Small temples hold aarti every morning and evening, and often there are too few people to beat the drum and ring the bells. They need an automatic drum and bell aarti machine that a priest switches on at the start of the service and off at the end. It plays a real kettle drum, two bells and two gongs in a steady rhythm, loud enough for a hall without amplification.

The machine stands on a flat floor under a roof, in dust, incense smoke and damp air. Two people carry it out for festivals. A local mechanic with hand tools must be able to keep it running, using parts from ordinary bearing, hardware and music shops. Worshippers will pull at the bells and lean on the machine.

The maker is a small metalworking shop that can't pay for press dies or moulds. The product is middle-priced: cost matters, but so does a long life.

| Target | Value |
|---|---|
| Yearly volume | 200 |
| Pace | 120 strokes a minute on each bell and gong, twice that on the drum |
| Size | at most 900 long, 500 wide, 650 high (mm) |
| Mass | at most 30 kg |
| Supply | 230 V, 50 Hz, three-pin 6 A socket; rated power 120 W |
| Drum head | standard 16 inch: for a rim of 403 mm; flesh ring 406.4 inside, 416 outside, 6 high |
| Duty | two services a day, 15 minutes each |
| Pull on the two bells, shared | 150 N |
| Lifted by its top | its own weight, 270 N |
| Press on the drum's edge | 200 N |
| Press on the end away from the drum | 200 N |
| Pull down on the two gongs, shared | 100 N |

**Design reasoning**

**What the brief comes down to**

Thirty minutes a day at 120 strokes a minute is 120 × 30 × 365 = 1.3 million strokes a year for each striker. Wearing faces must be hard or replaceable. I aim for about 0.8 J in a drum blow, 0.2 J in a gong blow and 0.16 J in a bell blow. These are estimates; whether they fill a hall unamplified is to be tested by ear.

**1. One motor and a camshaft keep the rhythm**

A solenoid on each striker would also work. With 0.8 J over 25 mm, a drum solenoid needs a mean of 32 N. But it also needs a timer and a driver board, which a local mechanic can't mend. I choose one motor and one camshaft at 60 rpm, with two strokes per turn for every striker. Two sticks, a quarter turn apart, give the drum its 240 blows.

**2. Springs strike; the motor only cocks them**

A crank could drive the sticks directly. If the head sat a little high, though, the crank would force the stick into it: 17 N m at a radius of 42.5 mm is 400 N at the crank. So the drive draws each lever back and lets it slip, and an extension spring delivers the blow. Rubber buffers stop the sticks 4.5 mm (plain) and 3 mm (ball-ended) above the head. The sticks fly through that gap and come back, so the head rings freely.

**3. From 1,440 to 60 rpm inside the frame**

A single belt stage of 24:1 from a 38 mm pulley needs a 912 mm wheel, which is higher than the whole machine may be. I split the ratio:

- A Z-section belt runs from the 38 mm pulley to a 180 mm flywheel, which turns at about 300 rpm.
- A 16-tooth pinion drives an 80-tooth gear, module 1.5, at 74.5 mm centres.

The flywheel is also the large pulley. Its rim of about 0.7 kg moves at 2.6 m/s and stores 0.7 × 2.6² / 2 = 2.4 J. All six strikers together take 2 × (0.8 + 0.2 + 0.16) = 2.3 J per half turn.

**4. Torque in hand**

120 W at 60 rpm is 19 N m, or about 17 N m after losses. The mean need is 2.3 J / π = 0.7 N m. The highest single load is a drawn stick. Its spring pulls an estimated 46 N at 74 mm, which is 3.4 N m at the lever and at most 3.4 × 42.5 / 93 = 1.6 N m at the camshaft. The surplus is for starting a single-phase motor against cocked levers. Each shaft runs in two 6202 bearings.

**5. A tilted drum lets the sticks pivot low**

The stick pivot stands 37 mm above the plane of the head. A level bowl, 180 mm deep and set right on the 32 mm rails, would put it at 32 + 180 + 37 = 249 mm, above the gear case's top at 218 mm. Tilting the head 27° toward the mechanism drops its near edge by 94 mm. The pivot then sits at 208 mm, inside the case. The sticks land within about 20 mm of the middle.

The bowl is 1.2 mm DC01 steel, spun on a mandrel, because pressing needs dies. Its rim is rolled past the crest, so the film never touches a cut edge. Seven 5 mm hooks pull the hoop down. At 175 N each, with the load 5.5 mm off the shank, the stress in the bend is 175 × 5.5 / 12.3 + 175 / 19.6 = 87 MPa.

**6. Four ball-bearing rollers lift the sticks**

Two 626 bearings on each face of the gear press the stick levers' tails down and slip past. The gear thus doubles as the sticks' cam, and the rollers are shop parts. The sticks are beech, clamped by one screw that bears on a steel ferrule and not on the wood.

**7. Snail cams outside the plates work gongs and bells**

Each end of the camshaft carries two cams with two lobes. They rise 15 mm for the hammer and 9 mm for the bell lever, then drop. They are case-hardened 16MnCr5 and run against 6001 bearings.

A rigid rod to the bell striker would hold the ball against the bell and choke it. A roller chain pulls the striker up and goes slack when the lever lands, so the ball flies the last 4 mm. Head, gong and rubber pad lie in one plane, 87 mm from the middle, so a blow doesn't twist the gong.

**8. Two plates between two rails**

Two laser-cut 3 mm S355 plates stand 124 mm apart and hold both shafts and the pivots of sticks, hammers and bell levers, so the holes set the gear centres and lever positions. Angle rails, posts and mast are sawn and drilled in jigs. A welded box would need machining after welding and would close off the gears.

**How the pieces are made**

- Plates, levers and stays: laser-cut, bent where needed; pivot holes reamed.
- Shafts, studs, pins and spacers: turned. Gear and pinion: hobbed.
- Flywheel (iron) and bells (brass): sand-cast with stock for turning.
- Gongs: laser-cut from 3 mm brass.
- Hooks: bent from 5 mm rod.
- Motor board: routed plywood with slots for belt tension.
- Bought: motor, belt, chain, bearings, drum head, buffers, switch, fuse holder and fasteners.

**Wiring**

The cord enters a box on the far plate from below, away from the belt. Live passes a 2 A fuse, and a double-pole switch cuts both lines. The motor lead leaves upward and is clipped to the board. The board insulates the motor from the frame, so the earth core goes both to a stud on the plate and on to the motor.

**Order of assembly**

1. Fit housings, pivot bolts and board brackets to each plate on the bench.
2. Bolt the far rail and tie rods to the far plate, set in both built-up shafts and close the case with the near plate.
3. Add the near rail, stick stop, stick levers, posts, mast and gongs.
4. Fit the gear guard and the board with its motor.
5. Fit cams, hammers, bell levers, chains, strikers and springs from outside.
6. Fit the flywheel and belt, then the bells.
7. Mount the cradle and the tensioned drum, then the sticks.
8. Wire up; check earth and direction before running.

For service, the belt comes off the overhung flywheel without disturbing a shaft, and one screw frees a stick.

**Check against the brief**

S235 yields at 235 MPa.

| Target | Verdict |
|---|---|
| 200 a year | no press dies or permanent moulds needed; the shop's hours have still to be worked out |
| Pace | met at full load: 1,440 × 38 / 180 / 5 = 61 rpm, about 60 after slip; running light, up to 63, so the pulleys must be matched to the measured speed |
| Size | met: about 810 × 435 × 565 mm |
| Mass | to be tested: estimated 27 kg, without the missing covers and the festival base |
| Supply, 120 W | 6 A met: about 1.1 A running; but 120 W is the shaft power, and 230 × 1.1 = 253 VA is drawn, so the buyer must say which power is meant |
| 16 inch head | met: rim 403 mm |
| Duty | to be tested: spring, cam and belt life (a plain Z belt asks for a 50 mm pulley, so this one is cogged) |
| Dust, smoke, damp | missed: the motor has open vents and sealed bearings aren't specified; both must change |
| Local repair | bearings, belt, chain and drum head are shop parts; the maker must stock springs, bushes, cams and gears |
| Bells, 150 N shared | missed at festivals: the mast holds (150 × 155 / 657 = 35 MPa), and so do the screws in the temple floor (150 × 458 / 180 = 382 N on one rail), but when the machine stands loose, 265 × 97 / 458 = 56 N sideways at the bells' mouths, or an estimated 110 N to the rear, tips it |
| Lifting, 270 N | met: 135 × 150 / 681 = 30 MPa in the bell bar |
| Drum edge, 200 N | to be tested: 57 MPa in the cradle bar, about 100 MPa in the tail hook; at the drum's side, 200 × 111 = 22 N m comes close to tipping the machine when it stands loose (265 × 97 = 26 N m, less what the motor's offset takes) |
| Far end, 200 N | met: 100 × 146 / 336 = 43 MPa in each board bracket, 87 if one takes it all |
| Gongs, 100 N shared | met: 50 × 80 / 29 = 138 MPa in each hanger arm |
| Middle price | not costed |

**Trade-offs I accept, and what must change before release**

The model still lacks these changes: the festival base, the fixed covers, the switch that drops out with the supply, the closed motor and bearings, the thicker hanger arms and the motor's packers.

- The hanger arms are the weak point: about 60 N on one gong alone brings one to yield. They must be 5 mm thick, on M6 x 16 bolts: 141 × 80 / 81 = 139 MPa with 100 N on one gong.
- The base is 194 mm wide, so the machine is easy to carry but, standing loose, tips when a bell is pulled hard sideways or to the rear. In the temple, four M8 x 16 screws through the rails' feet hold it to the floor, which also steadies the drum's side. The screws, washers and drop-in anchors must come in the box; the parts list lacks them so far. Of the 382 N that lifts one rail, the rear screw takes 382 × 278 / 420 = 253 N, or about 550 N with the foot's prying, which is little for such an anchor in sound concrete. The foot bends at 253 × 16.5 / 36 = 116 MPa. At festivals the rails must be bolted to a wider loose base, carried separately and weighted with sandbags. Even at the full 500 mm allowed, 150 × 458 / 250 = 275 N must hold it down and the machine weighs only 265 N, so base and bags have still to be sized.
- Guarding is missed: belt, cams and levers run open, and only the rear of the gear case is guarded. Fixed covers that open only with a tool must enclose them, both pulleys and the rest of the gear case, with openings only where sticks, hammers and uprights come out, within the 3 kg left under the mass limit. The risk to fingers at these openings, and where the uprights pass the hoop, must still be checked.
- The snail cams jam if the drive turns backward, so the motor's direction must be checked with the belt off.
- Belt slip is the only mechanical overload protection; the torque at which it slips must be measured.
- Protection against a restart is missed: there is no no-volt release, so the machine restarts when the power returns. When switched off, it coasts to rest. The double-pole switch must be of a kind that drops out with the supply, which may need a larger box. The gear guard's flange leaves only 2 mm above the present one, so the switch's type and the box's size and place have still to be worked out.
- The motor slots close the belt centres by 6 mm and open them by 11 mm, less than belt practice asks, so removable packers under its foot must add travel.
- The bell levers' uprights pass the drum's hoop by only an estimated 2.6 mm during a blow. The tolerances must be added up, and the uprights reshaped if these use up the gap.

design.py (build123d, millimetres) builds the pieces and their assembly, and ends with product, the parts list, where each made piece names the folder of its shop programs. Its other words: bodies: what moves as one, the first standing still; joins: how the copies of a body hold; joints: a tree, each at 0 in the pose drawn; stops: copies that meet at the end of a range; loops: pins that close a linkage; couples: gears, screws, belts and cables; followers: pushed along until they touch; springs: their two ends; cables: drawn only; order: each copy with the way it comes from, and how far; show: about six seconds of the product at work; beside: lies by the product; yearly: how many are made in a year; spec: the ratings, loads, sizes and flows of such a product; drives: what moves each axis; tools: tool points with their payload. Part 1 of 4:

FILE: design.py
"""Automatic drum and bell aarti machine: one motor plays a kettle drum, two bells and two gongs.

x runs rearward from the drum end of the rails, z up. Points are (x, z); sizes ending in _Y are
distances from the middle plane. Angles count from +x toward +z. The flywheel side is NEAR.
"""
from math import acos, asin, atan2, cos, degrees, dist, pi, radians, sin, sqrt, tan

from build123d import *


NEAR, FAR = -1, 1
SIDES = (NEAR, FAR)
UP = (Align.CENTER, Align.CENTER, Align.MIN)
DOWN = (Align.CENTER, Align.CENTER, Align.MAX)

# ---------------------------------------------------------------- stock and standard sizes
THIN, THICK = 3, 5  # the two thicknesses of steel flat
PLAY = 0.2  # end play of a lever on its pin
PLATE_PLAY = 0.3  # added at the pin's outer end, for the scatter of rolled plate and its paint
RUN = 0.05  # running clearance, off the pin
SLIP = 0.02  # slip fit, off the shaft
PRESS = 0.04  # interference of a bronze bush
RACE = 0.01  # interference of a bearing ring
EDGE = 0.5  # lead-in chamfer
CLEAR = {4: 4.5, 5: 5.5, 6: 6.6, 8: 9}  # ISO 273 medium
PITCH = {4: 0.7, 5: 0.8, 6: 1, 8: 1.25}
HEX = {5: (8, 3.5, 4.7), 6: (10, 4, 5.2), 8: (13, 5.3, 6.8)}  # across flats, head, nut
WASHER = {4: (4.3, 9, 0.8), 6: (6.4, 12, 1.6), 8: (8.4, 16, 1.6)}  # ISO 7089
WIDE_WASHER = {5: (5.3, 15, 2), 6: (6.4, 18, 1.6)}  # ISO 7093; the M5 is DIN 7349
PENNY_WASHER = (6.4, 22, 1.6)
SERRATED = (4.3, 8, 0.5)  # DIN 6798 A, pressed flat
THRUST_RING = (10, 16, 1)  # DIN 988
WAVE_SPRING = (28.5, 34.5, 1)  # for a bearing of 35, at its working height
BEARING = {"6202": (15, 35, 11), "6001": (12, 28, 8), "626": (6, 19, 6)}
KEY_W, KEY_SEAT, KEY_WAY = 5, 3, 2.3  # DIN 6885 key 5 x 5: depth in shaft and hub

# ---------------------------------------------------------------- frame
INNER_Y = 62  # side plates
OUTER_Y = INNER_Y + THIN
FACE_Y = OUTER_Y + THIN  # outer face of rails, posts and board brackets
RAIL, RAIL_L, RAIL_Z = 32, 555, 18
FLOOR_HOLE_X, FLOOR_HOLE_IN = (50, 470), 18  # in the rails' feet, for M8 screws into the floor
CRADLE_BOLT, SPARE_HOLE, STRAP_BOLT = (20, RAIL_Z), (81, RAIL_Z), (258, RAIL_Z)
TIES = ((328, RAIL_Z), (533, RAIL_Z))
TIE_ROD_L, TUBE_D, TUBE_WALL = 166, 12, 1.5
PLATE_X, PLATE_Z = (318, 544), (3, 218)
POST, POST_LIP, POST_Z = 30, 20, (128, 419)  # unequal angle, EN 10056
POST_BOLT_Y = 77
STRAP_W, STRAP_TOP = 16, 40
MAST, MAST_Z = 30, (333, 560)
CROSS_W, CROSS_Z = 20, 346
CROSS_PATH = ((-CROSS_W / 2, THIN / 2), (17, THIN / 2), (17, 20))  # its lip lies between the posts
BELL_BAR_L, BELL_BAR_X = 300, 328
STOP_BOLT, STOP_W = (332, 290), 22
STOP_PATH = ((-10, THIN / 2), (42, THIN / 2), (42, 30))
PAD_D, PAD_H = 20, 8
GUARD_T, GUARD_Z, GUARD_FLANGE_X, GUARD_FLANGE_Z, GUARD_SCREWS = 2, (34, 222), 527, (107, 186), ((536, 113), (536, 180))

# ---------------------------------------------------------------- drive
MODULE, HELIX, PINION_Z, GEAR_Z, BACKLASH = 1.5, 15, 16, 80, 0.1
GEAR_W, PINION_W = 15, 18
CENTRES = MODULE * (PINION_Z + GEAR_Z) / 2 / cos(radians(HELIX))
CAMSHAFT, GEAR_LINE = (445, 134), 12
CAM_TURN = 38  # where the camshaft's keys point
SHAFT_D, SHOULDER_D, GEAR_SEAT_D = 15, 21, 17
BEARING_Y = 48  # inner face of the main bearings
BEARING_OUT_Y = BEARING_Y + BEARING["6202"][2]
HOUSING_D, HOUSING_FLANGE, HOUSING_FLANGE_T, HOUSING_W = 44, 66, 6, 46
HOUSING_SPIGOT, HOUSING_THROAT, HOUSING_SCREW_R = 34, 28, 27
END_TAP = 17  # depth of the M6 thread in the shaft ends
BELT_Y, BELT_W, BELT_H, BELT_ANGLE, GROOVE_DEPTH = 120, 10, 6, 38, 8  # ISO 4184 section Z
BELT_PROUD = 2  # the rims are turned to the datum line
FLYWHEEL_D, RIM_D, RIM_W, RIM_LIP_D = 180, 150, 18, 162
SPOKES, SPOKE_T, SPOKE_W, SPOKE_R, SPOKE_TURN, WINDOW_R = 4, 8, 22, 51, 17, 6
HUB_D, HUB_BACK, HUB_FRONT, WEB_D = 28, 22, 10, 34
PULLEY_D, PULLEY_W, PULLEY_HUB_D, PULLEY_HUB_L = 38, 16, 26, 12
PULLEY_DISH_D, PULLEY_DISH, PULLEY_MOUTH_D = 32, 1, 15
MOTOR, MOTOR_D, MOTOR_Y, MOTOR_SHAFT_D, MOTOR_FLAT = (569, 311), 114, (-80, 25), 12, 5
MOTOR_SHAFT_Y = 124
FOOT_L, FOOT_T, FOOT_Y, FOOT_BOLT_X, FOOT_BOLT_Y = 116, 2, (-68, 16), 48, (-52, -2)
BELT_SLOT = 50  # in the board, between centres: with the foot's own slots the pulleys close by 6 to take the belt and part by 11 to tension it
CAPACITOR_TURN, CAPACITOR_R, CAPACITOR_W, CAPACITOR_Y = 163, 80, 42, (-62, -5)
BOARD_X, BOARD_W, BOARD_Z, BOARD_T, BOARD_R, BAND_T = (463, 677), 190, 225, 15, 20, 3
BOARD_BOLT_X, BOARD_BOLT_Y, NAIL_X = (495, 628), 79, (509, 577, 645)
NAIL_HOLE_D = 2.5
BRACKET, BRACKET_X, BRACKET_BOLTS = 25, (480, 640), ((492, 209), (531, 209))

# ---------------------------------------------------------------- cams and outer levers
CAM_T, GONG_CAM_Y, BELL_CAM_Y = 8, 70, 82
GONG_CAM, BELL_CAM = (21, 36), (21, 30)  # lowest and highest radius of the two-lobed snails
GONG_PHASE = {NEAR: 5, FAR: -45}  # lobe tip ahead of the key
BELL_PHASE = 190
CAM_TIP_R, CAM_ROOT_R = 1, 4.5
LEVER_Y, LEVER_W = 93, 19
PIVOT_D, BUSH_D, BUSH_SEAT_D = 10, 15, 13
PIVOT_FLATS, PIVOT_FLANGE_T, PIVOT_THREAD, PIVOT_TAP = 17, 4, (8, 15), 14
PILOT_L, RELIEF_L = 2, 2  # between a pin's shoulder and its thread
STUD_D, STUD_SPIGOT, STUD_HEAD_D, STUD_HEAD_T, SLEEVE_D = 12, 8, 15, 1.5, 15
HAMMER_PIVOT, HAMMER_ROLLER_R, HAMMER_SPRING_R, HAMMER_R = (422, 205), 51, 24, 120
HAMMER_JOGGLE = (82, 100, 4)  # from, to, offset
TRIM_R, TRIM_T, TRIM_GRIP = (16, 64), 2, 6  # rubber on the arm's front edge, where the gong swings back
HEAD_D, HEAD_REACH, HEAD_BACK, HEAD_FLAT, HEAD_TURN = 10, 34, 7, 2, 80
BELL_PIVOT, BELL_ROLLER_R, BELL_SPRING_R, BELL_LEVER_R = (375, 114), 47, 23, 101
BELL_JOGGLE = (62, 82, 15)
LINK_W, LINK_STRAIGHT, LINK_R, LINK_SWEEP, LINK_TURN = 18, 95, 105, 36, -76
LINK_JOGGLE, LINK_HEAD_D, LINK_NOSE_D = (18, 34, 12), 22, 11
CHAIN_P, CHAIN_LINKS, CHAIN_W, CHAIN_H, CHAIN_PIN = 12.7, 9, 8.4, 8.4, 3.6  # ISO 606 chain 081
CHAIN_EYE_D = 3.7  # the holes that take its extended pins
CLIP_GROOVE = 2.3  # DIN 6799, for a pin of 3 to 4
WRAP_START, WRAP_STEP = 175, 94  # three pins of the chain lie round the underside of its bolt; the first goes through the upright
CHAIN_TAIL = (-80, -90, -90, -90)  # how the spare links hang
STRIKER_PIVOT, STRIKER_W, STRIKER_EYE_R, STRIKER_EYE_TURN, STRIKER_R = (254, 408), 16, 23, 197, 48
STRIKER_THREAD, STRIKER_BRACKET_W = (6, 13), 20
BALL_D, BALL_REACH, BALL_STEM_D, BALL_BACK, BALL_FLAT, BALL_FLAT_TO, BALL_TURN = 14, 26, 10, 7, 3.5, 12, 79
SPRING_D, SPRING_WIRE, SPRING_Y = 16, 2, 84
SPRING_STRETCH = {"Bell spring": 50, "Hammer spring": 40, "Stick spring": 14}  # beyond the free length, as drawn
STICK_SPRING_GAP = 0.1  # between its free coils: it is wound open, without initial tension
SPRING_POST_D, POST_HEAD_D, POST_HEAD_T = 8, 11, 2.5
POST_NECK_D, ANCHOR_NECK_D, SPRING_NECK_W = 5, 8, 3  # where the hooks lie
BELL_ANCHOR, HAMMER_ANCHOR = (332, 247), (572, 209)

# ---------------------------------------------------------------- bells and gongs
BELL_Y, BELL_Z, BELL_R, BELL_LIP, BELL_MOUTH_R = 136, 458, 51, 4, 44
BELL_FLARE, BELL_WAIST, BELL_SHOULDER, BELL_TOP = (46, 9), (32, 29), (25, 62), (19, 69)  # (r, z) up the outside
BELL_RINGS, BELL_RING_H, BELL_LEDGE, BELL_WALL = (34, 39, 44), 4, 1.5, 4.5
CROWN_D, CROWN_Z, CROWN_W, CROWN_FLAT_Z, CROWN_BOLT_Z = 20, (73, 94), 10, 74, 85
GONG_X, GONG_D, GONG_T = 413, {NEAR: 150, FAR: 140}, 3
GONG_HOLE_D, GONG_HOLE_Y, GONG_HOLE_IN = 7, 18, 11
RING_R, RING_WIRE, RING_Z = 22, 4, 393
RING_GAP, RING_SEAM, RING_GAP_TURN = 22, 2, 140
HANGER_W, HANGER_L, HANGER_Z, HANGER_HOLE_D = 26, 250, 422, 6
ARM_Y, ARM_W, HANGER_ROD_Z, HANGER_ROD_X, HANGER_ROD_L = 48, 26, 429, 374, 60

# ---------------------------------------------------------------- drum
DRUM, DRUM_TILT = (101, 284), 27  # middle of the head
BOWL_R, BOWL_H, BOWL_T, BOWL_CORNER = 199, 180, 1.2, 66
SHELL_D, COLLAR_D, FLESH_D, FLESH_H = 403, 406.4, 416, 6  # 16 inch drum head: the rim that it fits, and its flesh ring inside, outside and high
BOWL_RIM, BOWL_FLARE, RIM_ROLL = 8, 12, 135  # the rim swells out and is rolled on past its crest, so the film never meets the cut edge
BEADS, BEAD_H, BEAD_W = (30, 38, 46), 1, 7  # below the head
FILM = 0.3
HOOP_D, HOOP_W, HOOP_DROP = FLESH_D, 16, 2
LUGS, LUG_DROP, LUG_D, LUG_NECK_D, LUG_FLANGE_D, LUG_FLANGE_T = 7, 94, 10, 7, 24, 2
LUG_NECK, LUG_HOLE, LUG_L, TAIL_LUG_NECK, TAIL_LUG_L = 10, 13, 18, (19.5, 30), 32
LUG_TAP = 7.5  # depth of the M4 thread
LUG_PLATE_L, LUG_PLATE_W = 40, 20  # backs each lug inside the bowl
HOOK_D, HOOK_CURL, HOOK_L, HOOK_THREAD = 5, 130, 116, 30
J_R, J_TAIL, STAY_HOOK_L, TAIL_HOOK_L = 6.5, 10, 58, 72
CRADLE_ROD, CRADLE_SEAT, CRADLE_LEG_W, CRADLE_LEG_Y = 8, 25, 16, 52
CRADLE_BAR_DEPTH, CRADLE_BAR_END = 24, 6  # it stands on edge
STAY_W, STAY_LEAN, STAY_KNEE = 16, 102, 111
STAY_PATH = ((-9, THICK / 2), (22, THICK / 2), (78, 139), (STAY_KNEE + 8, 139))
STAY_LINK_L, STAY_TAB, STAY_SEAT = 55, 18.5, 6.2  # the last: from the bowl to where the hook lies on its lug
REST_BOLTS, REST_W = ((331, 159), (358, 144)), 22

# ---------------------------------------------------------------- sticks
STICK_PIVOT, STICK_Y = (331, 208), 15.5
STICK_D, STICK_BALL_D, STICK_NECK_D = 14, 30, 10
FERRULE_D, FERRULE_WALL, FERRULE_L, GLUE_GAP, SOCKET_BORE = 16, 1.5, 28, 0.1, 16.1
STICK_H = {NEAR: 11.5, FAR: 18}  # axis above the head at rest
STICK_REACH = {NEAR: 252, FAR: 236}  # to the plain tip and to the middle of the ball
SOCKET, SOCKET_H = 20, 25
SOCKET_U, SOCKET_SCREW_U = (9, 32), 22  # along the stick from the pivot
TAIL_L, TAIL_TURN, TAIL_TIP = 116, -28, 6
LIFTER_R, LIFTER_GAP = 42.5, 5
LIFTER_TURN = {NEAR: (0, 180), FAR: (90, 270)}
STICK_SPRING_AT, STICK_SPRING_Y, STICK_ANCHOR = (51, -54), 36, (533, 192)
HORN = {NEAR: (85, 27), FAR: (85, 52)}
HORN_W = 16
BALANCE = ((-26, 22), (18, 4), (7, -8), (-12, -8))
BUFFER_U, STOP_BAR_U, STOP_BAR_T, STOP_BAR_DROP, STOP_BAR_NOTCH = 21, (0, 29), 6, 46, 12
BUFFER_D, BUFFER_H, BUFFER_STUD = 15, 8, 23
BAR_D, BAR_SHOULDER_D, BAR_TAP = 10, 14, 15

# ---------------------------------------------------------------- mains
BOX, BOX_L, BOX_H, BOX_D, BOX_WALL = (537, 75), 80, 60, 50, 2.5
BOX_SCREWS, EARTH_AT, LID_SCREW = ((-28, 10), (-2, -14)), (-18, -14), (34, 24)
FUSE_AT, GLAND_X, GLAND_Y = (-18, 8), 8, 90
NUT4, TAG_T = 3.2, 0.8
EARTH_PACK = (4.3, 12, 1.6)  # DIN 7349: it lifts the inner earth nut to where a spanner holds it
TAG_DEPTH = SERRATED[2] + EARTH_PACK[2] + NUT4
PLUG_AT = (BOX[0] + GLAND_X, 185)  # on the floor: x, y
CORD_D, CLIP_AT, CLIP_T, CLIP_W, CLIP_REACH = 6.2, (596, 80), 1, 10, 10  # the motor lead's clip on the board: x, y


# ---------------------------------------------------------------- plane geometry
def polar(p, r, angle):
    return p[0] + r * cos(radians(angle)), p[1] + r * sin(radians(angle))


def heading(a, b):
    return degrees(atan2(b[1] - a[1], b[0] - a[0]))


def carried(p, offset, angle=0):
    """A point that is offset from p on a link turned by angle."""
    return polar(polar(p, offset[0], angle), offset[1], angle + 90)


def meet(a, ra, b, rb, turn):
    """Where circles about a and b cross: left (1) or right (-1) of the line from a to b."""
    d = dist(a, b)
    return polar(a, ra, heading(a, b) + turn * degrees(acos((ra**2 + d**2 - rb**2) / (2 * ra * d))))


def on_snail(pivot, arm, radii, phase, turn):
    """Centre of a follower roller on the flank whose tip is phase ahead of the key."""
    flank = polar(CAMSHAFT, (radii[1] - radii[0]) / 2, CAM_TURN + phase)
    return meet(pivot, arm, flank, sum(radii) / 2 + BEARING["6001"][1] / 2, turn)


# ---------------------------------------------------------------- sizes that follow
O = (0, 0)
FLYSHAFT = polar(CAMSHAFT, CENTRES, GEAR_LINE)
# a pinion gap faces the gear tooth that is nearest to the line of centres
PINION_TURN = GEAR_LINE + 180 + 180 / PINION_Z - (CAM_TURN - GEAR_LINE) * GEAR_Z / PINION_Z
HAMMER_ROLLER = {s: on_snail(HAMMER_PIVOT, HAMMER_ROLLER_R, GONG_CAM, GONG_PHASE[s], -1) for s in SIDES}
HAMMER_TURN = {s: heading(HAMMER_ROLLER[s], HAMMER_PIVOT) for s in SIDES}
HAMMER_TOP = {s: polar(HAMMER_PIVOT, HAMMER_R, HAMMER_TURN[s]) for s in SIDES}
HAMMER_POST = {s: polar(HAMMER_PIVOT, -HAMMER_SPRING_R, HAMMER_TURN[s]) for s in SIDES}
HAMMER_TOP_Y = LEVER_Y - HAMMER_JOGGLE[2]
GONG_Y = HAMMER_TOP_Y - HEAD_FLAT  # head, gong and pad lie in one plane, so a blow doesn't twist the gong
# A hammer meets its gong 5 degrees before its roller lands, so the far gong leans on its fallen hammer.
FAR_HEAD = polar(HAMMER_TOP[FAR], HEAD_REACH - HEAD_D / 2, HAMMER_TURN[FAR] + HEAD_TURN)
GONG_SWING = {NEAR: 0, FAR: degrees(asin((HEAD_D + GONG_T + RUN) / 2 / dist(FAR_HEAD, (GONG_X, RING_Z)))) + 90 - heading(FAR_HEAD, (GONG_X, RING_Z))}
BELL_ROLLER = on_snail(BELL_PIVOT, BELL_ROLLER_R, BELL_CAM, BELL_PHASE, -1)
BELL_TURN = heading(BELL_ROLLER, BELL_PIVOT)
BELL_POST = polar(BELL_PIVOT, -BELL_SPRING_R, BELL_TURN)
LINK_FOOT, LINK_FOOT_Y = polar(BELL_PIVOT, BELL_LEVER_R, BELL_TURN), LEVER_Y + BELL_JOGGLE[2] - THIN
LINK_EYE = polar((LINK_STRAIGHT, LINK_R), LINK_R, LINK_SWEEP - 90)
LINK_TOP, LINK_TOP_Y = carried(LINK_FOOT, LINK_EYE, BELL_TURN + LINK_TURN), LINK_FOOT_Y + LINK_JOGGLE[2]
CHAIN_Y = LINK_TOP_Y + THIN + CHAIN_W / 2
WRAP_R = CHAIN_P / 2 / sin(radians(WRAP_STEP / 2))
CHAIN_FOOT = polar(LINK_TOP, WRAP_R, WRAP_START)
STRIKER_EYE = meet(STRIKER_PIVOT, STRIKER_EYE_R, CHAIN_FOOT, CHAIN_P * CHAIN_LINKS, -1)
STRIKER_TURN = heading(STRIKER_PIVOT, STRIKER_EYE) - STRIKER_EYE_TURN
STRIKER_END, STRIKER_Y = polar(STRIKER_PIVOT, STRIKER_R, STRIKER_TURN), CHAIN_Y + CHAIN_W / 2 + PLAY
STRIKER_BRACKET_Y = STRIKER_Y - PLAY / 2 - THRUST_RING[2] - THIN / 2
STRIKER_REACH = PLATE_X[0] - THIN / 2 - STRIKER_PIVOT[0]
STRIKER_BRACKET_PATH = tuple((s * STRIKER_BRACKET_Y, z) for s, z in ((-1, STRIKER_REACH + 9), (-1, 0), (1, 0), (1, STRIKER_REACH + 9)))
STRAP_PATH = tuple((s * (OUTER_Y - THIN / 2), z) for s, z in ((-1, STRAP_TOP - 10), (-1, 0), (1, 0), (1, STRAP_TOP - 10)))
BELL_X = BELL_BAR_X + CROWN_W / 2
BRIDGE_X = PLATE_X[0] + POST / 2
ARM_TAB_X, ARM_Z = GONG_X - THIN - 2 * HEX[6][2], POST_Z[1] - 2 * THIN
ARM_PATH = ((-8, THIN / 2), (ARM_TAB_X - BRIDGE_X, THIN / 2), (ARM_TAB_X - BRIDGE_X, HANGER_ROD_Z - ARM_Z + 7))
RING_SEAT = sqrt((RING_R - RING_WIRE / 2) ** 2 - (THIN / 2) ** 2)  # where a plate's hole lies on the inside of a ring
GUARD_X = PLATE_X[1] + 2 * GUARD_T  # its rear face
GUARD_PATH = ((1 - INNER_Y, GUARD_T / 2), (OUTER_Y + GUARD_T / 2, GUARD_T / 2), (OUTER_Y + GUARD_T / 2, GUARD_X - GUARD_FLANGE_X))
STAY_Y = FACE_Y + STAY_PATH[-1][1] + THICK / 2
STAY_LINK_PATH = ((-8, -THIN / 2), (STAY_LINK_L - THIN / 2, -THIN / 2), (STAY_LINK_L - THIN / 2, STAY_TAB - THIN))
KNEE = polar(CRADLE_BOLT, STAY_KNEE, STAY_LEAN)
DRUM_AT = Pos(DRUM[0], 0, DRUM[1]) * Rot(0, DRUM_TILT, 0)
LUG_TURNS = [k * 360 / LUGS for k in range(LUGS)]  # the first lug points at the mechanism
LUG_INSIDE_R = sqrt((BOWL_R - BOWL_T) ** 2 - (LUG_PLATE_W / 2) ** 2)  # where a lug's plate lies in the bowl
RIM_CENTRE = (SHELL_D / 2 - BOWL_RIM, -FILM - BOWL_RIM)
HOOK_BEND = BOWL_R + LUG_HOLE - (HOOP_D - THIN) / 2  # a hook's crown lies over the middle of the hoop
HOOK_SEAT = sqrt((HOOK_BEND - HOOK_D / 2) ** 2 - (THIN / 2) ** 2)  # the hoop's top above the centre of that bend
STAY_LUG = (DRUM_AT * Rot(0, 0, LUG_TURNS[2]) * Pos(BOWL_R + STAY_SEAT, 0, -LUG_DROP)).position
STAY_REACH = sqrt(dist(KNEE, (STAY_LUG.X, STAY_LUG.Z)) ** 2 - J_R**2)
STAY_LINK_TURN = heading(KNEE, (STAY_LUG.X, STAY_LUG.Z)) - degrees(atan2(J_R, STAY_REACH))
J_DROP = J_R - (HOOK_D + LUG_NECK_D) / 2  # a hook hangs on the top of its lug
TAIL_HOOK_TOP = DRUM[1] - (STRAP_BOLT[0] - DRUM[0]) * tan(radians(DRUM_TILT)) + ((HOOK_D + LUG_NECK_D) / 2 - LUG_DROP) / cos(radians(DRUM_TILT))
CRADLE_R, CRADLE_H = polar((BOWL_R - BOWL_CORNER, BOWL_CORNER - BOWL_H), BOWL_CORNER + CRADLE_ROD / 2, CRADLE_SEAT - 90)
CRADLE_U, CRADLE_FOOT_H = carried(O, (CRADLE_BOLT[0] - DRUM[0], CRADLE_BOLT[1] - DRUM[1]), DRUM_TILT)
CRADLE_BAR_L = 2 * round(sqrt(CRADLE_R**2 - CRADLE_U**2) + 5)
CRADLE_BAR_H = CRADLE_H - CRADLE_ROD / 2 - CRADLE_BAR_DEPTH
CRADLE_LEG_L = CRADLE_BAR_H - CRADLE_FOOT_H - TUBE_D / 2
PIVOT_H = carried(O, (STICK_PIVOT[0] - DRUM[0], STICK_PIVOT[1] - DRUM[1]), DRUM_TILT)[1]
STICK_DROP = {s: PIVOT_H - STICK_H[s] for s in SIDES}
LIFTERS = {s: [polar(CAMSHAFT, LIFTER_R, CAM_TURN + a) for a in LIFTER_TURN[s]] for s in SIDES}
STICK_TURN = {NEAR: 0, FAR: heading(STICK_PIVOT, LIFTERS[FAR][0]) - TAIL_TURN - degrees(asin(BEARING["626"][1] / 2 / dist(STICK_PIVOT, LIFTERS[FAR][0])))}
STICK_POST = {s: carried(STICK_PIVOT, STICK_SPRING_AT, STICK_TURN[s]) for s in SIDES}
STICK_HORN = {s: carried(STICK_PIVOT, HORN[s], STICK_TURN[s]) for s in SIDES}
STICK_OUT_Y = STICK_Y + THICK / 2
HOOK_OVER = ((ANCHOR_NECK_D + SPRING_WIRE) / 2, (POST_NECK_D + SPRING_WIRE) / 2)  # the hooks pass behind anchor and post
SPRINGS = {
    "Bell spring": [(s, BELL_ANCHOR, BELL_POST, SPRING_Y) for s in SIDES],
    "Hammer spring": [(s, HAMMER_ANCHOR, HAMMER_POST[s], SPRING_Y) for s in SIDES],
    "Stick spring": [(s, STICK_ANCHOR, STICK_POST[s], STICK_SPRING_Y) for s in SIDES],
}
SPRING_L = {name: round(max(dist(a, b) for _, a, b, _ in pair) + sum(HOOK_OVER), 1) for name, pair in SPRINGS.items()}
BOARD_MID = sum(BOARD_X) / 2
BOARD_TOP = BOARD_Z + BOARD_T
BOARD_BOLTS = [(x, s * BOARD_BOLT_Y) for s in SIDES for x in BOARD_BOLT_X]
FOOT_BOLTS = [(MOTOR[0] + s * FOOT_BOLT_X, y) for s in SIDES for y in FOOT_BOLT_Y]
CLIP_SCREW, CLIP_PILOT_D = (CLIP_AT[0] + CLIP_REACH, CLIP_AT[1]), 2.1


# ---------------------------------------------------------------- shared features
def sketch_of(points, plane=Plane.XY):
    with BuildSketch(plane) as sketch:
        with BuildLine():
            Polyline(*points, close=True)
        make_face()
    return sketch.sketch


def turned(points):
    """A body of revolution about z through (r, z) points."""
    section = sketch_of(points, Plane.XZ)
    with BuildPart() as body:
        revolve(section, Axis.Z)
    return body.part


def tap_drill_depth(d, depth):
    return depth + 2.5 * PITCH[d]


def tapped(d, depth):
    """The room of a blind tapped hole that goes down from z = 0."""
    core, floor = (d - PITCH[d]) / 2, -tap_drill_depth(d, depth)
    return turned([(0, 0), (d / 2, 0), (d / 2, -depth), (core, -depth), (core, floor), (0, floor - 0.6 * core)])


def bent_bar(path, width, t, corner):
    """Flat bar bent along a centre line of (x, z) points to an inside radius of one thickness; its ends have round corners."""
    with BuildPart() as bar:
        with BuildSketch(Plane.XZ):
            with BuildLine():
                FilletPolyline(*path, radius=1.5 * t)
            trace(line_width=t)
        extrude(amount=width / 2, both=True)
        ends = [e for e in bar.edges() if abs(e.length - t) < 1e-4 and min(dist((e.center().X, e.center().Z), p) for p in (path[0], path[-1])) < 1e-3]
        fillet(ends, corner)
    return bar.part


def joggled(start, end, joggle, t, way=1):
    """Centre line of a bar that steps aside by joggle = (from, to, offset)."""
    z = t / 2 + way * joggle[2]
    return (start, t / 2), (joggle[0], t / 2), (joggle[1], z), (end, z)


def angle_iron(size, length, upright=(), lying=(), flip=False, lip=None):
    """Angle along x with legs toward +z and +y (lip, if shorter). Holes are (along, across, d); flip counts them from the other end."""
    lip = lip or size
    with BuildPart() as bar:
        extrude(sketch_of([O, (lip, 0), (lip, THIN), (THIN, THIN), (THIN, size), (0, size)], Plane.YZ), length, dir=(1, 0, 0))
        for x, z, d in upright:
            with Locations(Plane.XZ * Pos(length - x if flip else x, z)):
                Hole(d / 2)
        for x, y, d in lying:
            with Locations((length - x if flip else x, y)):
                Hole(d / 2)
    return bar.part


def flat_bar(length, width, t, holes=(), corner=2):
    with BuildPart() as bar:
        with BuildSketch():
            RectangleRounded(length, width, corner)
            for x, y, d in holes:
                with Locations((x, y)):
                    Circle(d / 2, mode=Mode.SUBTRACT)
        extrude(amount=t)
    return bar.part


def ring(bore, outside, length, edge=0):
    with BuildPart() as body:
        with BuildSketch():
            Circle(outside / 2)
            Circle(bore / 2, mode=Mode.SUBTRACT)
        extrude(amount=length)
        if edge:
            chamfer(body.edges().filter_by(GeomType.CIRCLE), edge)
    return body.part


def keyway(bore):
    """A bore with its keyway toward +x."""
    with BuildSketch() as sketch:
        Circle(bore / 2)
        Rectangle(bore / 2 + KEY_WAY, KEY_W + RUN, align=(Align.MIN, Align.CENTER))
    return sketch.sketch


def key_seat(d, z, length):
    """The pocket of a key on the +x side of a shaft."""
    with BuildPart() as pocket:
        with BuildSketch(Plane.YZ.offset(d / 2 - KEY_SEAT)):
            with Locations((0, z)):
                SlotOverall(length, KEY_W, rotation=90)
        extrude(amount=KEY_W)
    return pocket.part


def tip_radius(teeth):
    return MODULE * teeth / 2 / cos(radians(HELIX)) + MODULE


def helical_teeth(teeth, width, hand):
    """Involute teeth of 20 degrees; at z = 0 one of them points along +x."""
    pitch_r = tip_radius(teeth) - MODULE
    pressure = atan2(tan(radians(20)), cos(radians(HELIX)))
    base_r, tip_r, root_r = pitch_r * cos(pressure), pitch_r + MODULE, pitch_r - 1.25 * MODULE
    twist = hand * degrees(width * tan(radians(HELIX)) / pitch_r)

    def half(r):
        roll = acos(min(base_r / r, 1))
        return degrees(pi / 2 / teeth - BACKLASH / 2 / pitch_r + tan(pressure) - pressure - tan(roll) + roll)

    radii = [root_r + (tip_r - root_r) * k / 6 for k in range(7)]
    with BuildSketch() as section:
        with BuildLine():
            for k in range(teeth):
                a, step = k * 360 / teeth - twist / 2, 360 / teeth
                Spline(*[polar(O, r, a - half(r)) for r in radii])
                RadiusArc(polar(O, tip_r, a - half(tip_r)), polar(O, tip_r, a + half(tip_r)), -tip_r)
                Spline(*[polar(O, r, a + half(r)) for r in radii])
                RadiusArc(polar(O, root_r, a + half(root_r)), polar(O, root_r, a + step - half(root_r)), -root_r)
        make_face()
    return Solid.extrude_linear_with_rotation(Pos(0, 0, -width / 2) * section.face(), (0, 0, 0), (0, 0, width), twist)


def belt_groove(d, z=0):
    """The room of a Z-section groove in a rim of diameter d."""
    half = lambda depth: BELT_W / 2 - (depth + BELT_PROUD) * tan(radians(BELT_ANGLE / 2))
    return turned([(d / 2 - depth, z + s * half(depth)) for depth, s in ((-1, 1), (GROOVE_DEPTH, 1), (GROOVE_DEPTH, -1), (-1, -1))])


def wire_form(path, d):
    with BuildPart() as wire:
        with BuildSketch(Plane(path @ 0, z_dir=path % 0)):
            Circle(d / 2)
        sweep(path=path)
    return wire.part


# ---------------------------------------------------------------- frame pieces
def rail_holes():
    return [(*p, CLEAR[8]) for p in (CRADLE_BOLT, SPARE_HOLE, STRAP_BOLT, *TIES)]


def floor_holes():
    return [(x, FLOOR_HOLE_IN, CLEAR[8]) for x in FLOOR_HOLE_X]


def make_near_rail():
    return angle_iron(RAIL, RAIL_L, rail_holes(), floor_holes(), flip=True)


def make_far_rail():
    return angle_iron(RAIL, RAIL_L, rail_holes(), floor_holes())


def side_plate(extra=()):
    """extra: (point, diameter) of further holes."""
    with BuildPart() as plate:
        with BuildSketch():
            with Locations((sum(PLATE_X) / 2, sum(PLATE_Z) / 2)):
                RectangleRounded(PLATE_X[1] - PLATE_X[0], PLATE_Z[1] - PLATE_Z[0], 2)
        extrude(amount=THIN)
        with Locations(CAMSHAFT, FLYSHAFT):
            Hole(HOUSING_SPIGOT / 2)
            with Locations((0, HOUSING_SCREW_R), (0, -HOUSING_SCREW_R)):
                Hole(CLEAR[5] / 2)
        with Locations(*TIES):
            Hole(CLEAR[8] / 2)
        with Locations(HAMMER_PIVOT, BELL_PIVOT):
            Hole(PIVOT_THREAD[0] / 2)  # H7
        with Locations(STICK_PIVOT, STICK_ANCHOR, *REST_BOLTS, *BRACKET_BOLTS):
            Hole(CLEAR[6] / 2)
        for point, d in extra:
            with Locations(point):
                Hole(d / 2)
    return plate.part


def make_near_plate():
    return side_plate()


def make_far_plate():
    """It also has four M4 for the switch box and the gear guard, and the hole of the earth stud"""
    return side_plate([*[(p, 4) for p in (*GUARD_SCREWS, *(carried(BOX, q) for q in BOX_SCREWS))], (carried(BOX, EARTH_AT), CLEAR[4])])


def make_gear_guard():
    """Shuts the rear of the gear case; its flange lies on the far plate. y points down"""
    mid, high = sum(GUARD_Z) / 2, GUARD_Z[1] - GUARD_Z[0]
    with BuildPart() as guard:
        add(bent_bar(GUARD_PATH, high, GUARD_T, 2))
        for z, side in zip(GUARD_FLANGE_Z, (Align.MIN, Align.MAX)):
            with Locations((INNER_Y - 1, mid - z)):
                Box(POST, high, 2 * POST, align=(Align.MIN, side, Align.CENTER), mode=Mode.SUBTRACT)
        with Locations(*[Plane.YZ * Pos(mid - z, GUARD_X - x) for x, z in GUARD_SCREWS]):
            Hole(CLEAR[4] / 2)
    return guard.part


def make_tie_tube():
    return ring(TUBE_D - 2 * TUBE_WALL, TUBE_D, 2 * INNER_Y)


def make_cross_strap():
    with BuildPart() as strap:
        add(bent_bar(STRAP_PATH, STRAP_W, THIN, 6))
        with Locations(Plane.YZ * Pos(0, STRAP_TOP - THIN / 2 - RAIL_Z)):
            Hole(CLEAR[8] / 2)
        with Locations((J_R, 0)):
            Hole(CLEAR[5] / 2)
    return strap.part


def post(flip):
    face = [(z - POST_Z[0], x - PLATE_X[0], CLEAR[6]) for x, z in (REST_BOLTS[0], STICK_PIVOT, BELL_ANCHOR, STOP_BOLT)]
    front = [(z - POST_Z[0], POST_BOLT_Y - OUTER_Y, CLEAR[6]) for z in (CROSS_Z, STRIKER_PIVOT[1])]
    return angle_iron(POST, POST_Z[1] - POST_Z[0], face, front, flip, POST_LIP)


def make_near_post():
    return post(False)


def make_far_post():
    return post(True)


def make_bridge():
    """Welded between the posts; its hanging leg backs the mast's top bolt"""
    return angle_iron(POST, 2 * OUTER_Y, [(OUTER_Y, POST_Z[1] - STRIKER_PIVOT[1], CLEAR[6])], [(OUTER_Y + s * ARM_Y, POST / 2, CLEAR[6]) for s in SIDES])


def make_cross_flat():
    with BuildPart() as bar:
        add(bent_bar(CROSS_PATH, 2 * (OUTER_Y + POST_LIP), THIN, 2))
        with Locations(*[(CROSS_W / 2, s * (INNER_Y + POST), 0) for s in SIDES]):
            Box(POST, 2 * POST, 2 * POST, align=(Align.MIN, Align.CENTER, Align.CENTER), mode=Mode.SUBTRACT)
        with Locations((0, -POST_BOLT_Y), O, (0, POST_BOLT_Y)):
            Hole(CLEAR[6] / 2)
    return bar.part


def make_striker_bracket():
    with BuildPart() as bracket:
        add(bent_bar(STRIKER_BRACKET_PATH, STRIKER_BRACKET_W, THIN, 8))
        with Locations((-POST_BOLT_Y, 0), O, (POST_BOLT_Y, 0)):
            Hole(CLEAR[6] / 2)
        with Locations(Plane.YZ * Pos(0, STRIKER_REACH)):
            Hole(STRIKER_THREAD[0] / 2)  # H7
    return bracket.part


def make_mast():
    return angle_iron(MAST, MAST_Z[1] - MAST_Z[0], lying=[(z - MAST_Z[0], MAST / 2, CLEAR[6]) for z in (CROSS_Z, STRIKER_PIVOT[1])])


def make_bell_bar():
    drop = MAST_Z[1] + THIN - BELL_Z - CROWN_BOLT_Z
    return angle_iron(MAST, BELL_BAR_L, [(BELL_BAR_L / 2 + s * BELL_Y, drop, CLEAR[8]) for s in SIDES])


def make_gong_stop():
    with BuildPart() as stop:
        add(bent_bar(STOP_PATH, STOP_W, THIN, 2))
        Hole(CLEAR[6] / 2)
    return stop.part


def make_hanger_arm():
    with BuildPart() as arm:
        add(bent_bar(ARM_PATH, ARM_W, THIN, 4))
        with Locations(O, Plane.YZ * Pos(0, HANGER_ROD_Z - ARM_Z)):
            Hole(CLEAR[6] / 2)
    return arm.part


def make_gong_hanger():
    eyes = [(s * GONG_Y + k * GONG_HOLE_Y, RING_Z + RING_SEAT + HANGER_HOLE_D / 2 - HANGER_Z, HANGER_HOLE_D) for s in SIDES for k in SIDES]
    return flat_bar(HANGER_L, HANGER_W, THIN, eyes + [(s * ARM_Y, HANGER_ROD_Z - HANGER_Z, CLEAR[6]) for s in SIDES], 6)


def board_bracket(flip):
    web = [(x - BRACKET_X[0], BOARD_Z - z, CLEAR[6]) for x, z in (*BRACKET_BOLTS, HAMMER_ANCHOR)]
    shelf = [(x - BRACKET_X[0], BOARD_BOLT_Y - OUTER_Y, CLEAR[6]) for x in BOARD_BOLT_X]
    return angle_iron(BRACKET, BRACKET_X[1] - BRACKET_X[0], web, shelf, flip)


def make_near_board_bracket():
    return board_bracket(False)


def make_far_board_bracket():
    return board_bracket(True)


def make_motor_board():
    with BuildPart() as board:
        with BuildSketch():
            RectangleRounded(BOARD_X[1] - BOARD_X[0] - 2 * BAND_T, BOARD_W - 2 * BAND_T, BOARD_R - BAND_T)
        extrude(amount=BOARD_T)
        with Locations(*[(x - BOARD_MID, y) for x, y in BOARD_BOLTS]):
            Hole(CLEAR[6] / 2)
        with BuildSketch():
            with Locations(*[(x - BOARD_MID, y) for x, y in FOOT_BOLTS]):
                SlotCenterToCenter(BELT_SLOT, CLEAR[6])
        extrude(amount=BOARD_T, mode=Mode.SUBTRACT)
        with Locations((CLIP_SCREW[0] - BOARD_MID, CLIP_SCREW[1])):
            Hole(CLIP_PILOT_D / 2)
    return board.part


def make_edge_band():
    with BuildPart() as band:
        with BuildSketch():
            RectangleRounded(BOARD_X[1] - BOARD_X[0], BOARD_W, BOARD_R)
            RectangleRounded(BOARD_X[1] - BOARD_X[0] - 2 * BAND_T, BOARD_W - 2 * BAND_T, BOARD_R - BAND_T, mode=Mode.SUBTRACT)
            with Locations((BOARD_X[0] - BOARD_MID, 0)):
                Rectangle(4 * BAND_T, EDGE, mode=Mode.SUBTRACT)  # butt seam
        extrude(amount=BOARD_T)
        with Locations(*[Plane.XZ * Pos(x - BOARD_MID, BOARD_T / 2) for x in NAIL_X]):
            Hole(NAIL_HOLE_D / 2)
    return band.part


# ---------------------------------------------------------------- drive pieces
def make_bearing_housing():
    """z = 0 lies on the plate; the 6202 slides in a bore of 35 H7, onto a wave spring that takes up 0.5 each way"""
    top, seat = INNER_Y - BEARING_Y + 1, (BEARING["6202"][1] + RACE) / 2
    spigot, floor = HOUSING_SPIGOT / 2 - SLIP, INNER_Y - BEARING_OUT_Y - WAVE_SPRING[2]
    with BuildPart() as housing:
        add(turned([(HOUSING_THROAT / 2, -THIN), (spigot - EDGE, -THIN), (spigot, EDGE - THIN), (spigot, 0), (HOUSING_FLANGE / 2, 0),
                    (HOUSING_FLANGE / 2, HOUSING_FLANGE_T), (HOUSING_D / 2, HOUSING_FLANGE_T), (HOUSING_D / 2, top - 1), (HOUSING_D / 2 - 1, top),
                    (seat + EDGE, top), (seat, top - EDGE), (seat, floor), (HOUSING_THROAT / 2, floor)]))
        Box(HOUSING_W, 2 * HOUSING_FLANGE, 4 * top, mode=Mode.INTERSECT)
        with Locations((0, HOUSING_SCREW_R), (0, -HOUSING_SCREW_R)):
            Hole(5 / 2)  # M5
    return housing.part


def shaft(steps, threads):
    """steps: (diameter, from z, to z), in order. Steps down and both ends are chamfered; threads: (size, depth, z) of the ends that are tapped."""
    points = [(0, steps[0][1])]
    for before, (d, z0, z1), after in zip([(0,), *steps], steps, [*steps[1:], (0,)]):
        points += [(d / 2 - EDGE, z0), (d / 2, z0 + EDGE)] if d - before[0] > 3 * EDGE else [(d / 2, z0)]
        points += [(d / 2, z1 - EDGE), (d / 2 - EDGE, z1)] if d - after[0] > 3 * EDGE else [(d / 2, z1)]
    with BuildPart() as body:
        add(turned(points + [(0, steps[-1][2])]))
        for size, depth, z in threads:
            with Locations(Pos(0, 0, z) * Rot(180 if z == steps[0][1] else 0, 0, 0)):
                add(tapped(size, depth), mode=Mode.SUBTRACT)
    return body.part


CAM_END = BELL_CAM_Y + CAM_T - EDGE
CAM_KEY_Y, CAM_KEY_L, GEAR_KEY_L = (GONG_CAM_Y + BELL_CAM_Y + CAM_T) / 2 - 1, 18, 14
FLY_END = BELT_Y + HUB_FRONT - EDGE
FLY_KEY_Y, FLY_KEY_L = BELT_Y - 7, 25
CAMSHAFT_KEYS = ((SHAFT_D, -CAM_KEY_Y, CAM_KEY_L), (GEAR_SEAT_D, 0, GEAR_KEY_L), (SHAFT_D, CAM_KEY_Y, CAM_KEY_L))


def make_camshaft():
    """+z is the near end; the bearing seats are 15 k6"""
    with BuildPart() as body:
        add(shaft([(SHAFT_D - SLIP, -CAM_END, -BEARING_OUT_Y), (SHAFT_D + RACE, -BEARING_OUT_Y, -BEARING_Y), (SHOULDER_D, -BEARING_Y, -GEAR_W / 2),
                   (GEAR_SEAT_D - SLIP, -GEAR_W / 2, BEARING_Y - 1), (SHAFT_D + RACE, BEARING_Y - 1, BEARING_OUT_Y), (SHAFT_D - SLIP, BEARING_OUT_Y, CAM_END)],
                  [(6, END_TAP, -CAM_END), (6, END_TAP, CAM_END)]))
        for seat in CAMSHAFT_KEYS:
            add(key_seat(*seat), mode=Mode.SUBTRACT)
    return body.part


PINION_SEATS = ((-BEARING_OUT_Y - 1, -BEARING_Y), (BEARING_Y, BEARING_OUT_Y))


def pinion_spindle(stock=0):
    """stock is what the two bearing seats have more before they are ground."""
    seat = SHAFT_D + RACE + 2 * stock
    return shaft([(seat, *PINION_SEATS[0]), (SHOULDER_D - 1, -BEARING_Y, BEARING_Y), (seat, *PINION_SEATS[1]), (SHAFT_D - SLIP, BEARING_OUT_Y, FLY_END)], [(6, END_TAP, FLY_END)])


def make_pinion_shaft():
    """The pinion is cut on its shaft, left-handed"""
    with BuildPart() as body:
        add(pinion_spindle())
        add(helical_teeth(PINION_Z, PINION_W, -1))
        add(key_seat(SHAFT_D, FLY_KEY_Y, FLY_KEY_L), mode=Mode.SUBTRACT)
    return body.part


def make_gear():
    """Right-handed, with four M6 holes for the lifter rollers"""
    with BuildPart() as gear:
        add(helical_teeth(GEAR_Z, GEAR_W, 1))
        extrude(keyway(GEAR_SEAT_D), GEAR_W, both=True, mode=Mode.SUBTRACT)
        with PolarLocations(LIFTER_R, 4):
            Hole(6 / 2)
    return gear.part


def make_gear_spacer():
    return ring(GEAR_SEAT_D + 0.2, SHOULDER_D, BEARING_Y - GEAR_W / 2, 0.3)


def make_cam_spacer():
    return ring(SHAFT_D + 0.2, SHOULDER_D, GONG_CAM_Y - BEARING_OUT_Y, 0.3)


def make_flywheel_spacer():
    return ring(SHAFT_D + 0.2, SHOULDER_D, BELT_Y - HUB_BACK - BEARING_OUT_Y, 0.3)


def make_lifter_spacer():
    return ring(6.2, 10, LIFTER_GAP, 0.3)


def make_cam_shim():
    with BuildPart() as shim:
        with BuildSketch():
            Circle(14)
            add(keyway(SHAFT_D + 0.4), mode=Mode.SUBTRACT)
            Rectangle(SHAFT_D / 2 + KEY_WAY + 0.2, KEY_W + 0.4, align=(Align.MIN, Align.CENTER), mode=Mode.SUBTRACT)
        extrude(amount=BELL_CAM_Y - GONG_CAM_Y - CAM_T)
    return shim.part


def snail(radii, phase):
    """Two half-round flanks, each ending in a drop. It turns anticlockwise, seen from the flywheel side."""
    low, high = radii
    with BuildPart() as cam:
        with BuildSketch() as outline:
            with BuildLine():
                for a in (phase, phase + 180):
                    ThreePointArc(polar(O, high, a), carried(O, ((high - low) / 2, (high + low) / 2), a), polar(O, low, a + 180))
                    Line(polar(O, low, a), polar(O, high, a))
            make_face()
            fillet(outline.vertices().sort_by_distance(O)[-2:], CAM_TIP_R)
            fillet([v for v in outline.vertices() if abs(Vector(v).length - low) < 1e-3], CAM_ROOT_R)
            add(keyway(SHAFT_D), mode=Mode.SUBTRACT)
        extrude(amount=CAM_T)
    return cam.part


def make_near_gong_cam():
    return snail(GONG_CAM, GONG_PHASE[NEAR])


def make_far_gong_cam():
    return snail(GONG_CAM, GONG_PHASE[FAR])


def make_bell_cam():
    return snail(BELL_CAM, BELL_PHASE)


def flywheel_window():
    """The opening between two curved spokes."""
    with BuildSketch() as window:
        with Locations(polar(O, SPOKE_R, SPOKE_TURN)):
            Circle(SPOKE_R - SPOKE_W / 2)
        Circle(RIM_D / 2, mode=Mode.INTERSECT)
        with Locations(polar(O, SPOKE_R, SPOKE_TURN + 360 / SPOKES)):
            Circle(SPOKE_R + SPOKE_W / 2, mode=Mode.SUBTRACT)
        Circle(WEB_D / 2, mode=Mode.SUBTRACT)
        offset(amount=-WINDOW_R, kind=Kind.INTERSECTION)
        offset(amount=WINDOW_R)
    return window.sketch


def flywheel_section(stock=0):
    """(r, z) round the wheel from the axis; stock is what the casting has more on hub and rim."""
    rim, hub, web, draft = RIM_W / 2 + stock, HUB_D / 2 + stock, SPOKE_T / 2, 0.03 * bool(stock)
    root = [] if stock else [(hub, web + 2.5)]
    face = [*root, (WEB_D / 2, web + 2.5), (WEB_D / 2 + 2.5, web), (RIM_LIP_D / 2 - 5, web), (RIM_LIP_D / 2 + stock, rim), (FLYWHEEL_D / 2 + stock, rim)]
    return [(0, HUB_FRONT + stock), (hub, HUB_FRONT + stock), *face, (FLYWHEEL_D / 2 + stock + draft * rim, 0),
            *[(r, -z) for r, z in face[::-1]], (hub, -HUB_BACK - stock), (0, -HUB_BACK - stock)]


def make_flywheel():
    window = flywheel_window()
    with BuildPart() as wheel:
        add(turned(flywheel_section()))
        for k in range(SPOKES):
            extrude(Rot(0, 0, k * 360 / SPOKES) * window, RIM_W, both=True, mode=Mode.SUBTRACT)
        add(belt_groove(FLYWHEEL_D), mode=Mode.SUBTRACT)
        extrude(keyway(SHAFT_D), 2 * HUB_BACK, both=True, mode=Mode.SUBTRACT)
    return wheel.part


PULLEY_SCREW_Z = -(PULLEY_W + PULLEY_HUB_L) / 2


def make_motor_pulley():
    r, hub, bore, w, back = PULLEY_D / 2, PULLEY_HUB_D / 2, MOTOR_SHAFT_D / 2, PULLEY_W / 2, -PULLEY_W / 2 - PULLEY_HUB_L
    dish, mouth, floor = PULLEY_DISH_D / 2, PULLEY_MOUTH_D / 2, w - PULLEY_DISH
    with BuildPart() as pulley:
        add(turned([(mouth, floor), (dish - PULLEY_DISH, floor), (dish, w), (r - EDGE, w), (r, w - EDGE), (r, -w), (hub, -w), (hub, back + EDGE), (hub - EDGE, back),
                    (bore + EDGE, back), (bore, back + EDGE), (bore, floor - mouth + bore)]))
        add(belt_groove(PULLEY_D), mode=Mode.SUBTRACT)
        with Locations(Plane.YZ * Pos(0, PULLEY_SCREW_Z)):
            Cylinder(5 / 2, r, align=UP, mode=Mode.SUBTRACT)  # M5 set screw
    return pulley.part

# ---------------------------------------------------------------- levers
HAMMER_PATH = joggled(-HAMMER_ROLLER_R - LEVER_W / 2, HAMMER_R + LEVER_W / 2, HAMMER_JOGGLE, THICK, -1)
BELL_LEVER_PATH = joggled(-BELL_ROLLER_R - LEVER_W / 2, BELL_LEVER_R + LEVER_W / 2, BELL_JOGGLE, THICK)
LINK_PATH = {s: joggled(-LINK_W, LINK_EYE[0] + LINK_W, LINK_JOGGLE, THIN, -s) for s in SIDES}


def lever(path, roller, spring, end, end_screw):
    with BuildPart() as bar:
        add(bent_bar(path, LEVER_W, THICK, LEVER_W / 2 - EDGE))
        for x, d in ((0, BUSH_SEAT_D), (-roller, STUD_SPIGOT), (-spring, SPRING_POST_D), (end, CLEAR[end_screw])):
            with Locations((x, 0)):
                Hole(d / 2)
    return bar.part


def make_hammer_arm():
    return lever(HAMMER_PATH, HAMMER_ROLLER_R, HAMMER_SPRING_R, HAMMER_R, 6)


def make_bell_lever():
    return lever(BELL_LEVER_PATH, BELL_ROLLER_R, BELL_SPRING_R, BELL_LEVER_R, 6)


def upright_link(side):
    """Its head carries the chain's bolt, and its nose the chain's anchor pin."""
    pin = polar(LINK_EYE, WRAP_R, WRAP_START - BELL_TURN - LINK_TURN)
    with BuildPart() as link:
        with BuildSketch():
            with Locations((LINK_STRAIGHT / 2, 0)):
                SlotCenterToCenter(LINK_STRAIGHT, LINK_W)
            SlotArc(Edge.make_three_point_arc((LINK_STRAIGHT, 0), polar((LINK_STRAIGHT, LINK_R), LINK_R, LINK_SWEEP / 2 - 90), LINK_EYE), LINK_W)
            for point, outside in ((LINK_EYE, LINK_HEAD_D), (pin, LINK_NOSE_D)):
                with Locations(point):
                    Circle(outside / 2)
            for point, d in ((O, CLEAR[6]), (LINK_EYE, CLEAR[6]), (pin, CHAIN_EYE_D)):
                with Locations(point):
                    Circle(d / 2, mode=Mode.SUBTRACT)
        extrude(amount=LINK_W, both=True)
        add(bent_bar(LINK_PATH[side], 4 * LINK_W, THIN, 1), mode=Mode.INTERSECT)
    return link.part


def make_near_upright():
    return upright_link(NEAR)


def make_far_upright():
    return upright_link(FAR)


def make_striker_arm():
    eye = polar(O, STRIKER_EYE_R, STRIKER_EYE_TURN)
    with BuildPart() as arm:
        with BuildSketch() as outline:
            SlotCenterPoint((eye[0] / 2, eye[1] / 2), eye, STRIKER_W)
            Rectangle(STRIKER_R + STRIKER_W / 2, STRIKER_W, align=(Align.MIN, Align.CENTER))
            fillet(outline.vertices().group_by(Axis.X)[-1], 2)
        extrude(amount=THICK)
        for point, d in ((O, PIVOT_D), (eye, CHAIN_EYE_D), ((STRIKER_R, 0), 5)):  # the last is M5
            with Locations(point):
                Hole(d / 2)
    return arm.part


def make_striker_ball():
    """Along z, from the screw; one flat lies on the arm, and the screw's head on the other."""
    r, neck = BALL_STEM_D / 2, BALL_REACH - sqrt(BALL_D**2 - BALL_STEM_D**2) / 2
    with BuildPart() as head:
        add(turned([(0, -BALL_BACK), (r - EDGE, -BALL_BACK), (r, EDGE - BALL_BACK), (r, neck), (0, neck)]))
        with Locations((0, 0, BALL_REACH)):
            Sphere(BALL_D / 2)
        with Locations(*[(s * (BALL_FLAT + r), 0, BALL_FLAT_TO) for s in SIDES]):
            Box(2 * r, BALL_D, 2 * STRIKER_W, align=DOWN, mode=Mode.SUBTRACT)
        with Locations(Plane.YZ):
            Hole(CLEAR[5] / 2)
    return head.part


def make_hammer_head():
    r = HEAD_D / 2
    with BuildPart() as head:
        add(turned([(0, -HEAD_BACK), (r - EDGE, -HEAD_BACK), (r, EDGE - HEAD_BACK), (r, HEAD_REACH - r), (0, HEAD_REACH - r)]))
        with Locations((0, 0, HEAD_REACH - r)):
            Sphere(r, arc_size1=0, align=UP)
        with Locations((-HEAD_FLAT, 0, LEVER_W / 2 + 2)):
            Box(r, HEAD_D, 2 * LEVER_W, align=(Align.MAX, Align.CENTER, Align.MAX), mode=Mode.SUBTRACT)
        with Locations(Plane.YZ):
            Hole(6 / 2)  # M6
    return head.part


def bush(length):
    """Bronze bush: z = 0 lies on the lever, the spigot is pressed into it."""
    bore, seat, r = PIVOT_D / 2, (BUSH_SEAT_D + PRESS) / 2, BUSH_D / 2
    return turned([(bore + 0.3, -THICK), (seat - 0.3, -THICK), (seat, 0.3 - THICK), (seat, 0), (r, 0), (r, length - 0.3), (r - 0.3, length),
                   (bore + EDGE, length), (bore, length - EDGE), (bore, 0.3 - THICK)])


def make_pivot_bush():
    return bush(LEVER_Y - OUTER_Y - PIVOT_FLANGE_T - PLAY / 2)


def make_stick_bush():
    return bush(INNER_Y - STICK_OUT_Y - PLAY / 2 - PLATE_PLAY)


def threaded_pin(thread, length):
    """(r, z) from the axis up to a shoulder at z = 0: thread, relief groove, and a pilot for a reamed hole."""
    r, root = (thread - SLIP) / 2, thread / 2 - 0.7 * PITCH[thread]
    return [(0, -length), (root, -length), (r, r - root - length), (r, -PILOT_L - RELIEF_L), (root, -PILOT_L - RELIEF_L), (root, -PILOT_L), (r, -PILOT_L), (r, 0)]


PIVOT_L = LEVER_Y + THICK + PLAY / 2 + PLATE_PLAY - OUTER_Y
STRIKER_PIN_L = THRUST_RING[2] + THICK + PLAY + PLATE_PLAY


def make_pivot_bolt():
    """z = 0 lies on the plate. The hexagon flange takes the nut's pull and the lever's moment; an M6 in the end keeps the lever on."""
    r = (PIVOT_D - RUN) / 2
    with BuildPart() as bolt:
        add(turned([*threaded_pin(*PIVOT_THREAD), (r, 0), (r, PIVOT_L - 0.3), (r - 0.3, PIVOT_L), (0, PIVOT_L)]))
        with BuildSketch():
            RegularPolygon(PIVOT_FLATS / 2, 6, major_radius=False)
        extrude(amount=PIVOT_FLANGE_T)
        fillet(bolt.edges().filter_by(GeomType.CIRCLE).filter_by_position(Axis.Z, PIVOT_FLANGE_T - RUN, PIVOT_FLANGE_T + RUN), 0.4)
        with Locations((0, 0, PIVOT_L)):
            add(tapped(6, PIVOT_TAP), mode=Mode.SUBTRACT)
    return bolt.part


def make_striker_pin():
    """z = 0 is the shoulder, which seats on the bracket itself."""
    r, (flats, head, _) = (PIVOT_D - RUN) / 2, HEX[8]
    top, tip = STRIKER_PIN_L + head, -STRIKER_THREAD[1]
    with BuildPart() as pin:
        add(turned([*threaded_pin(*STRIKER_THREAD), (r, 0), (r, STRIKER_PIN_L), (0, STRIKER_PIN_L)]))
        with BuildSketch(Plane.XY.offset(STRIKER_PIN_L)):
            RegularPolygon(flats / 2, 6, major_radius=False)
        extrude(amount=head)
        add(turned([(0, top), (flats / 2, top), (flats, top - 0.3 * flats), (flats, tip), (0, tip)]), mode=Mode.INTERSECT)
    return pin.part


SCREW_TAP = 10  # depth of the M5 thread in the studs


def roller_stud(cam_y):
    """z = 0 lies in the lever's inner face; a screw from outside draws roller and sleeve against the lever."""
    length = LEVER_Y - cam_y
    return shaft([(STUD_HEAD_D, -length - STUD_HEAD_T, -length), (STUD_D, -length, -EDGE), (STUD_SPIGOT - RUN, -EDGE, THICK - 1)], [(5, SCREW_TAP, THICK - 1)])


def make_hammer_stud():
    return roller_stud(GONG_CAM_Y)


def make_bell_stud():
    return roller_stud(BELL_CAM_Y)


def make_hammer_sleeve():
    return ring(STUD_D + 0.1, SLEEVE_D, LEVER_Y - GONG_CAM_Y - BEARING["6001"][2], 0.2)


def make_bell_sleeve():
    return ring(STUD_D + 0.1, SLEEVE_D, LEVER_Y - BELL_CAM_Y - BEARING["6001"][2], 0.2)
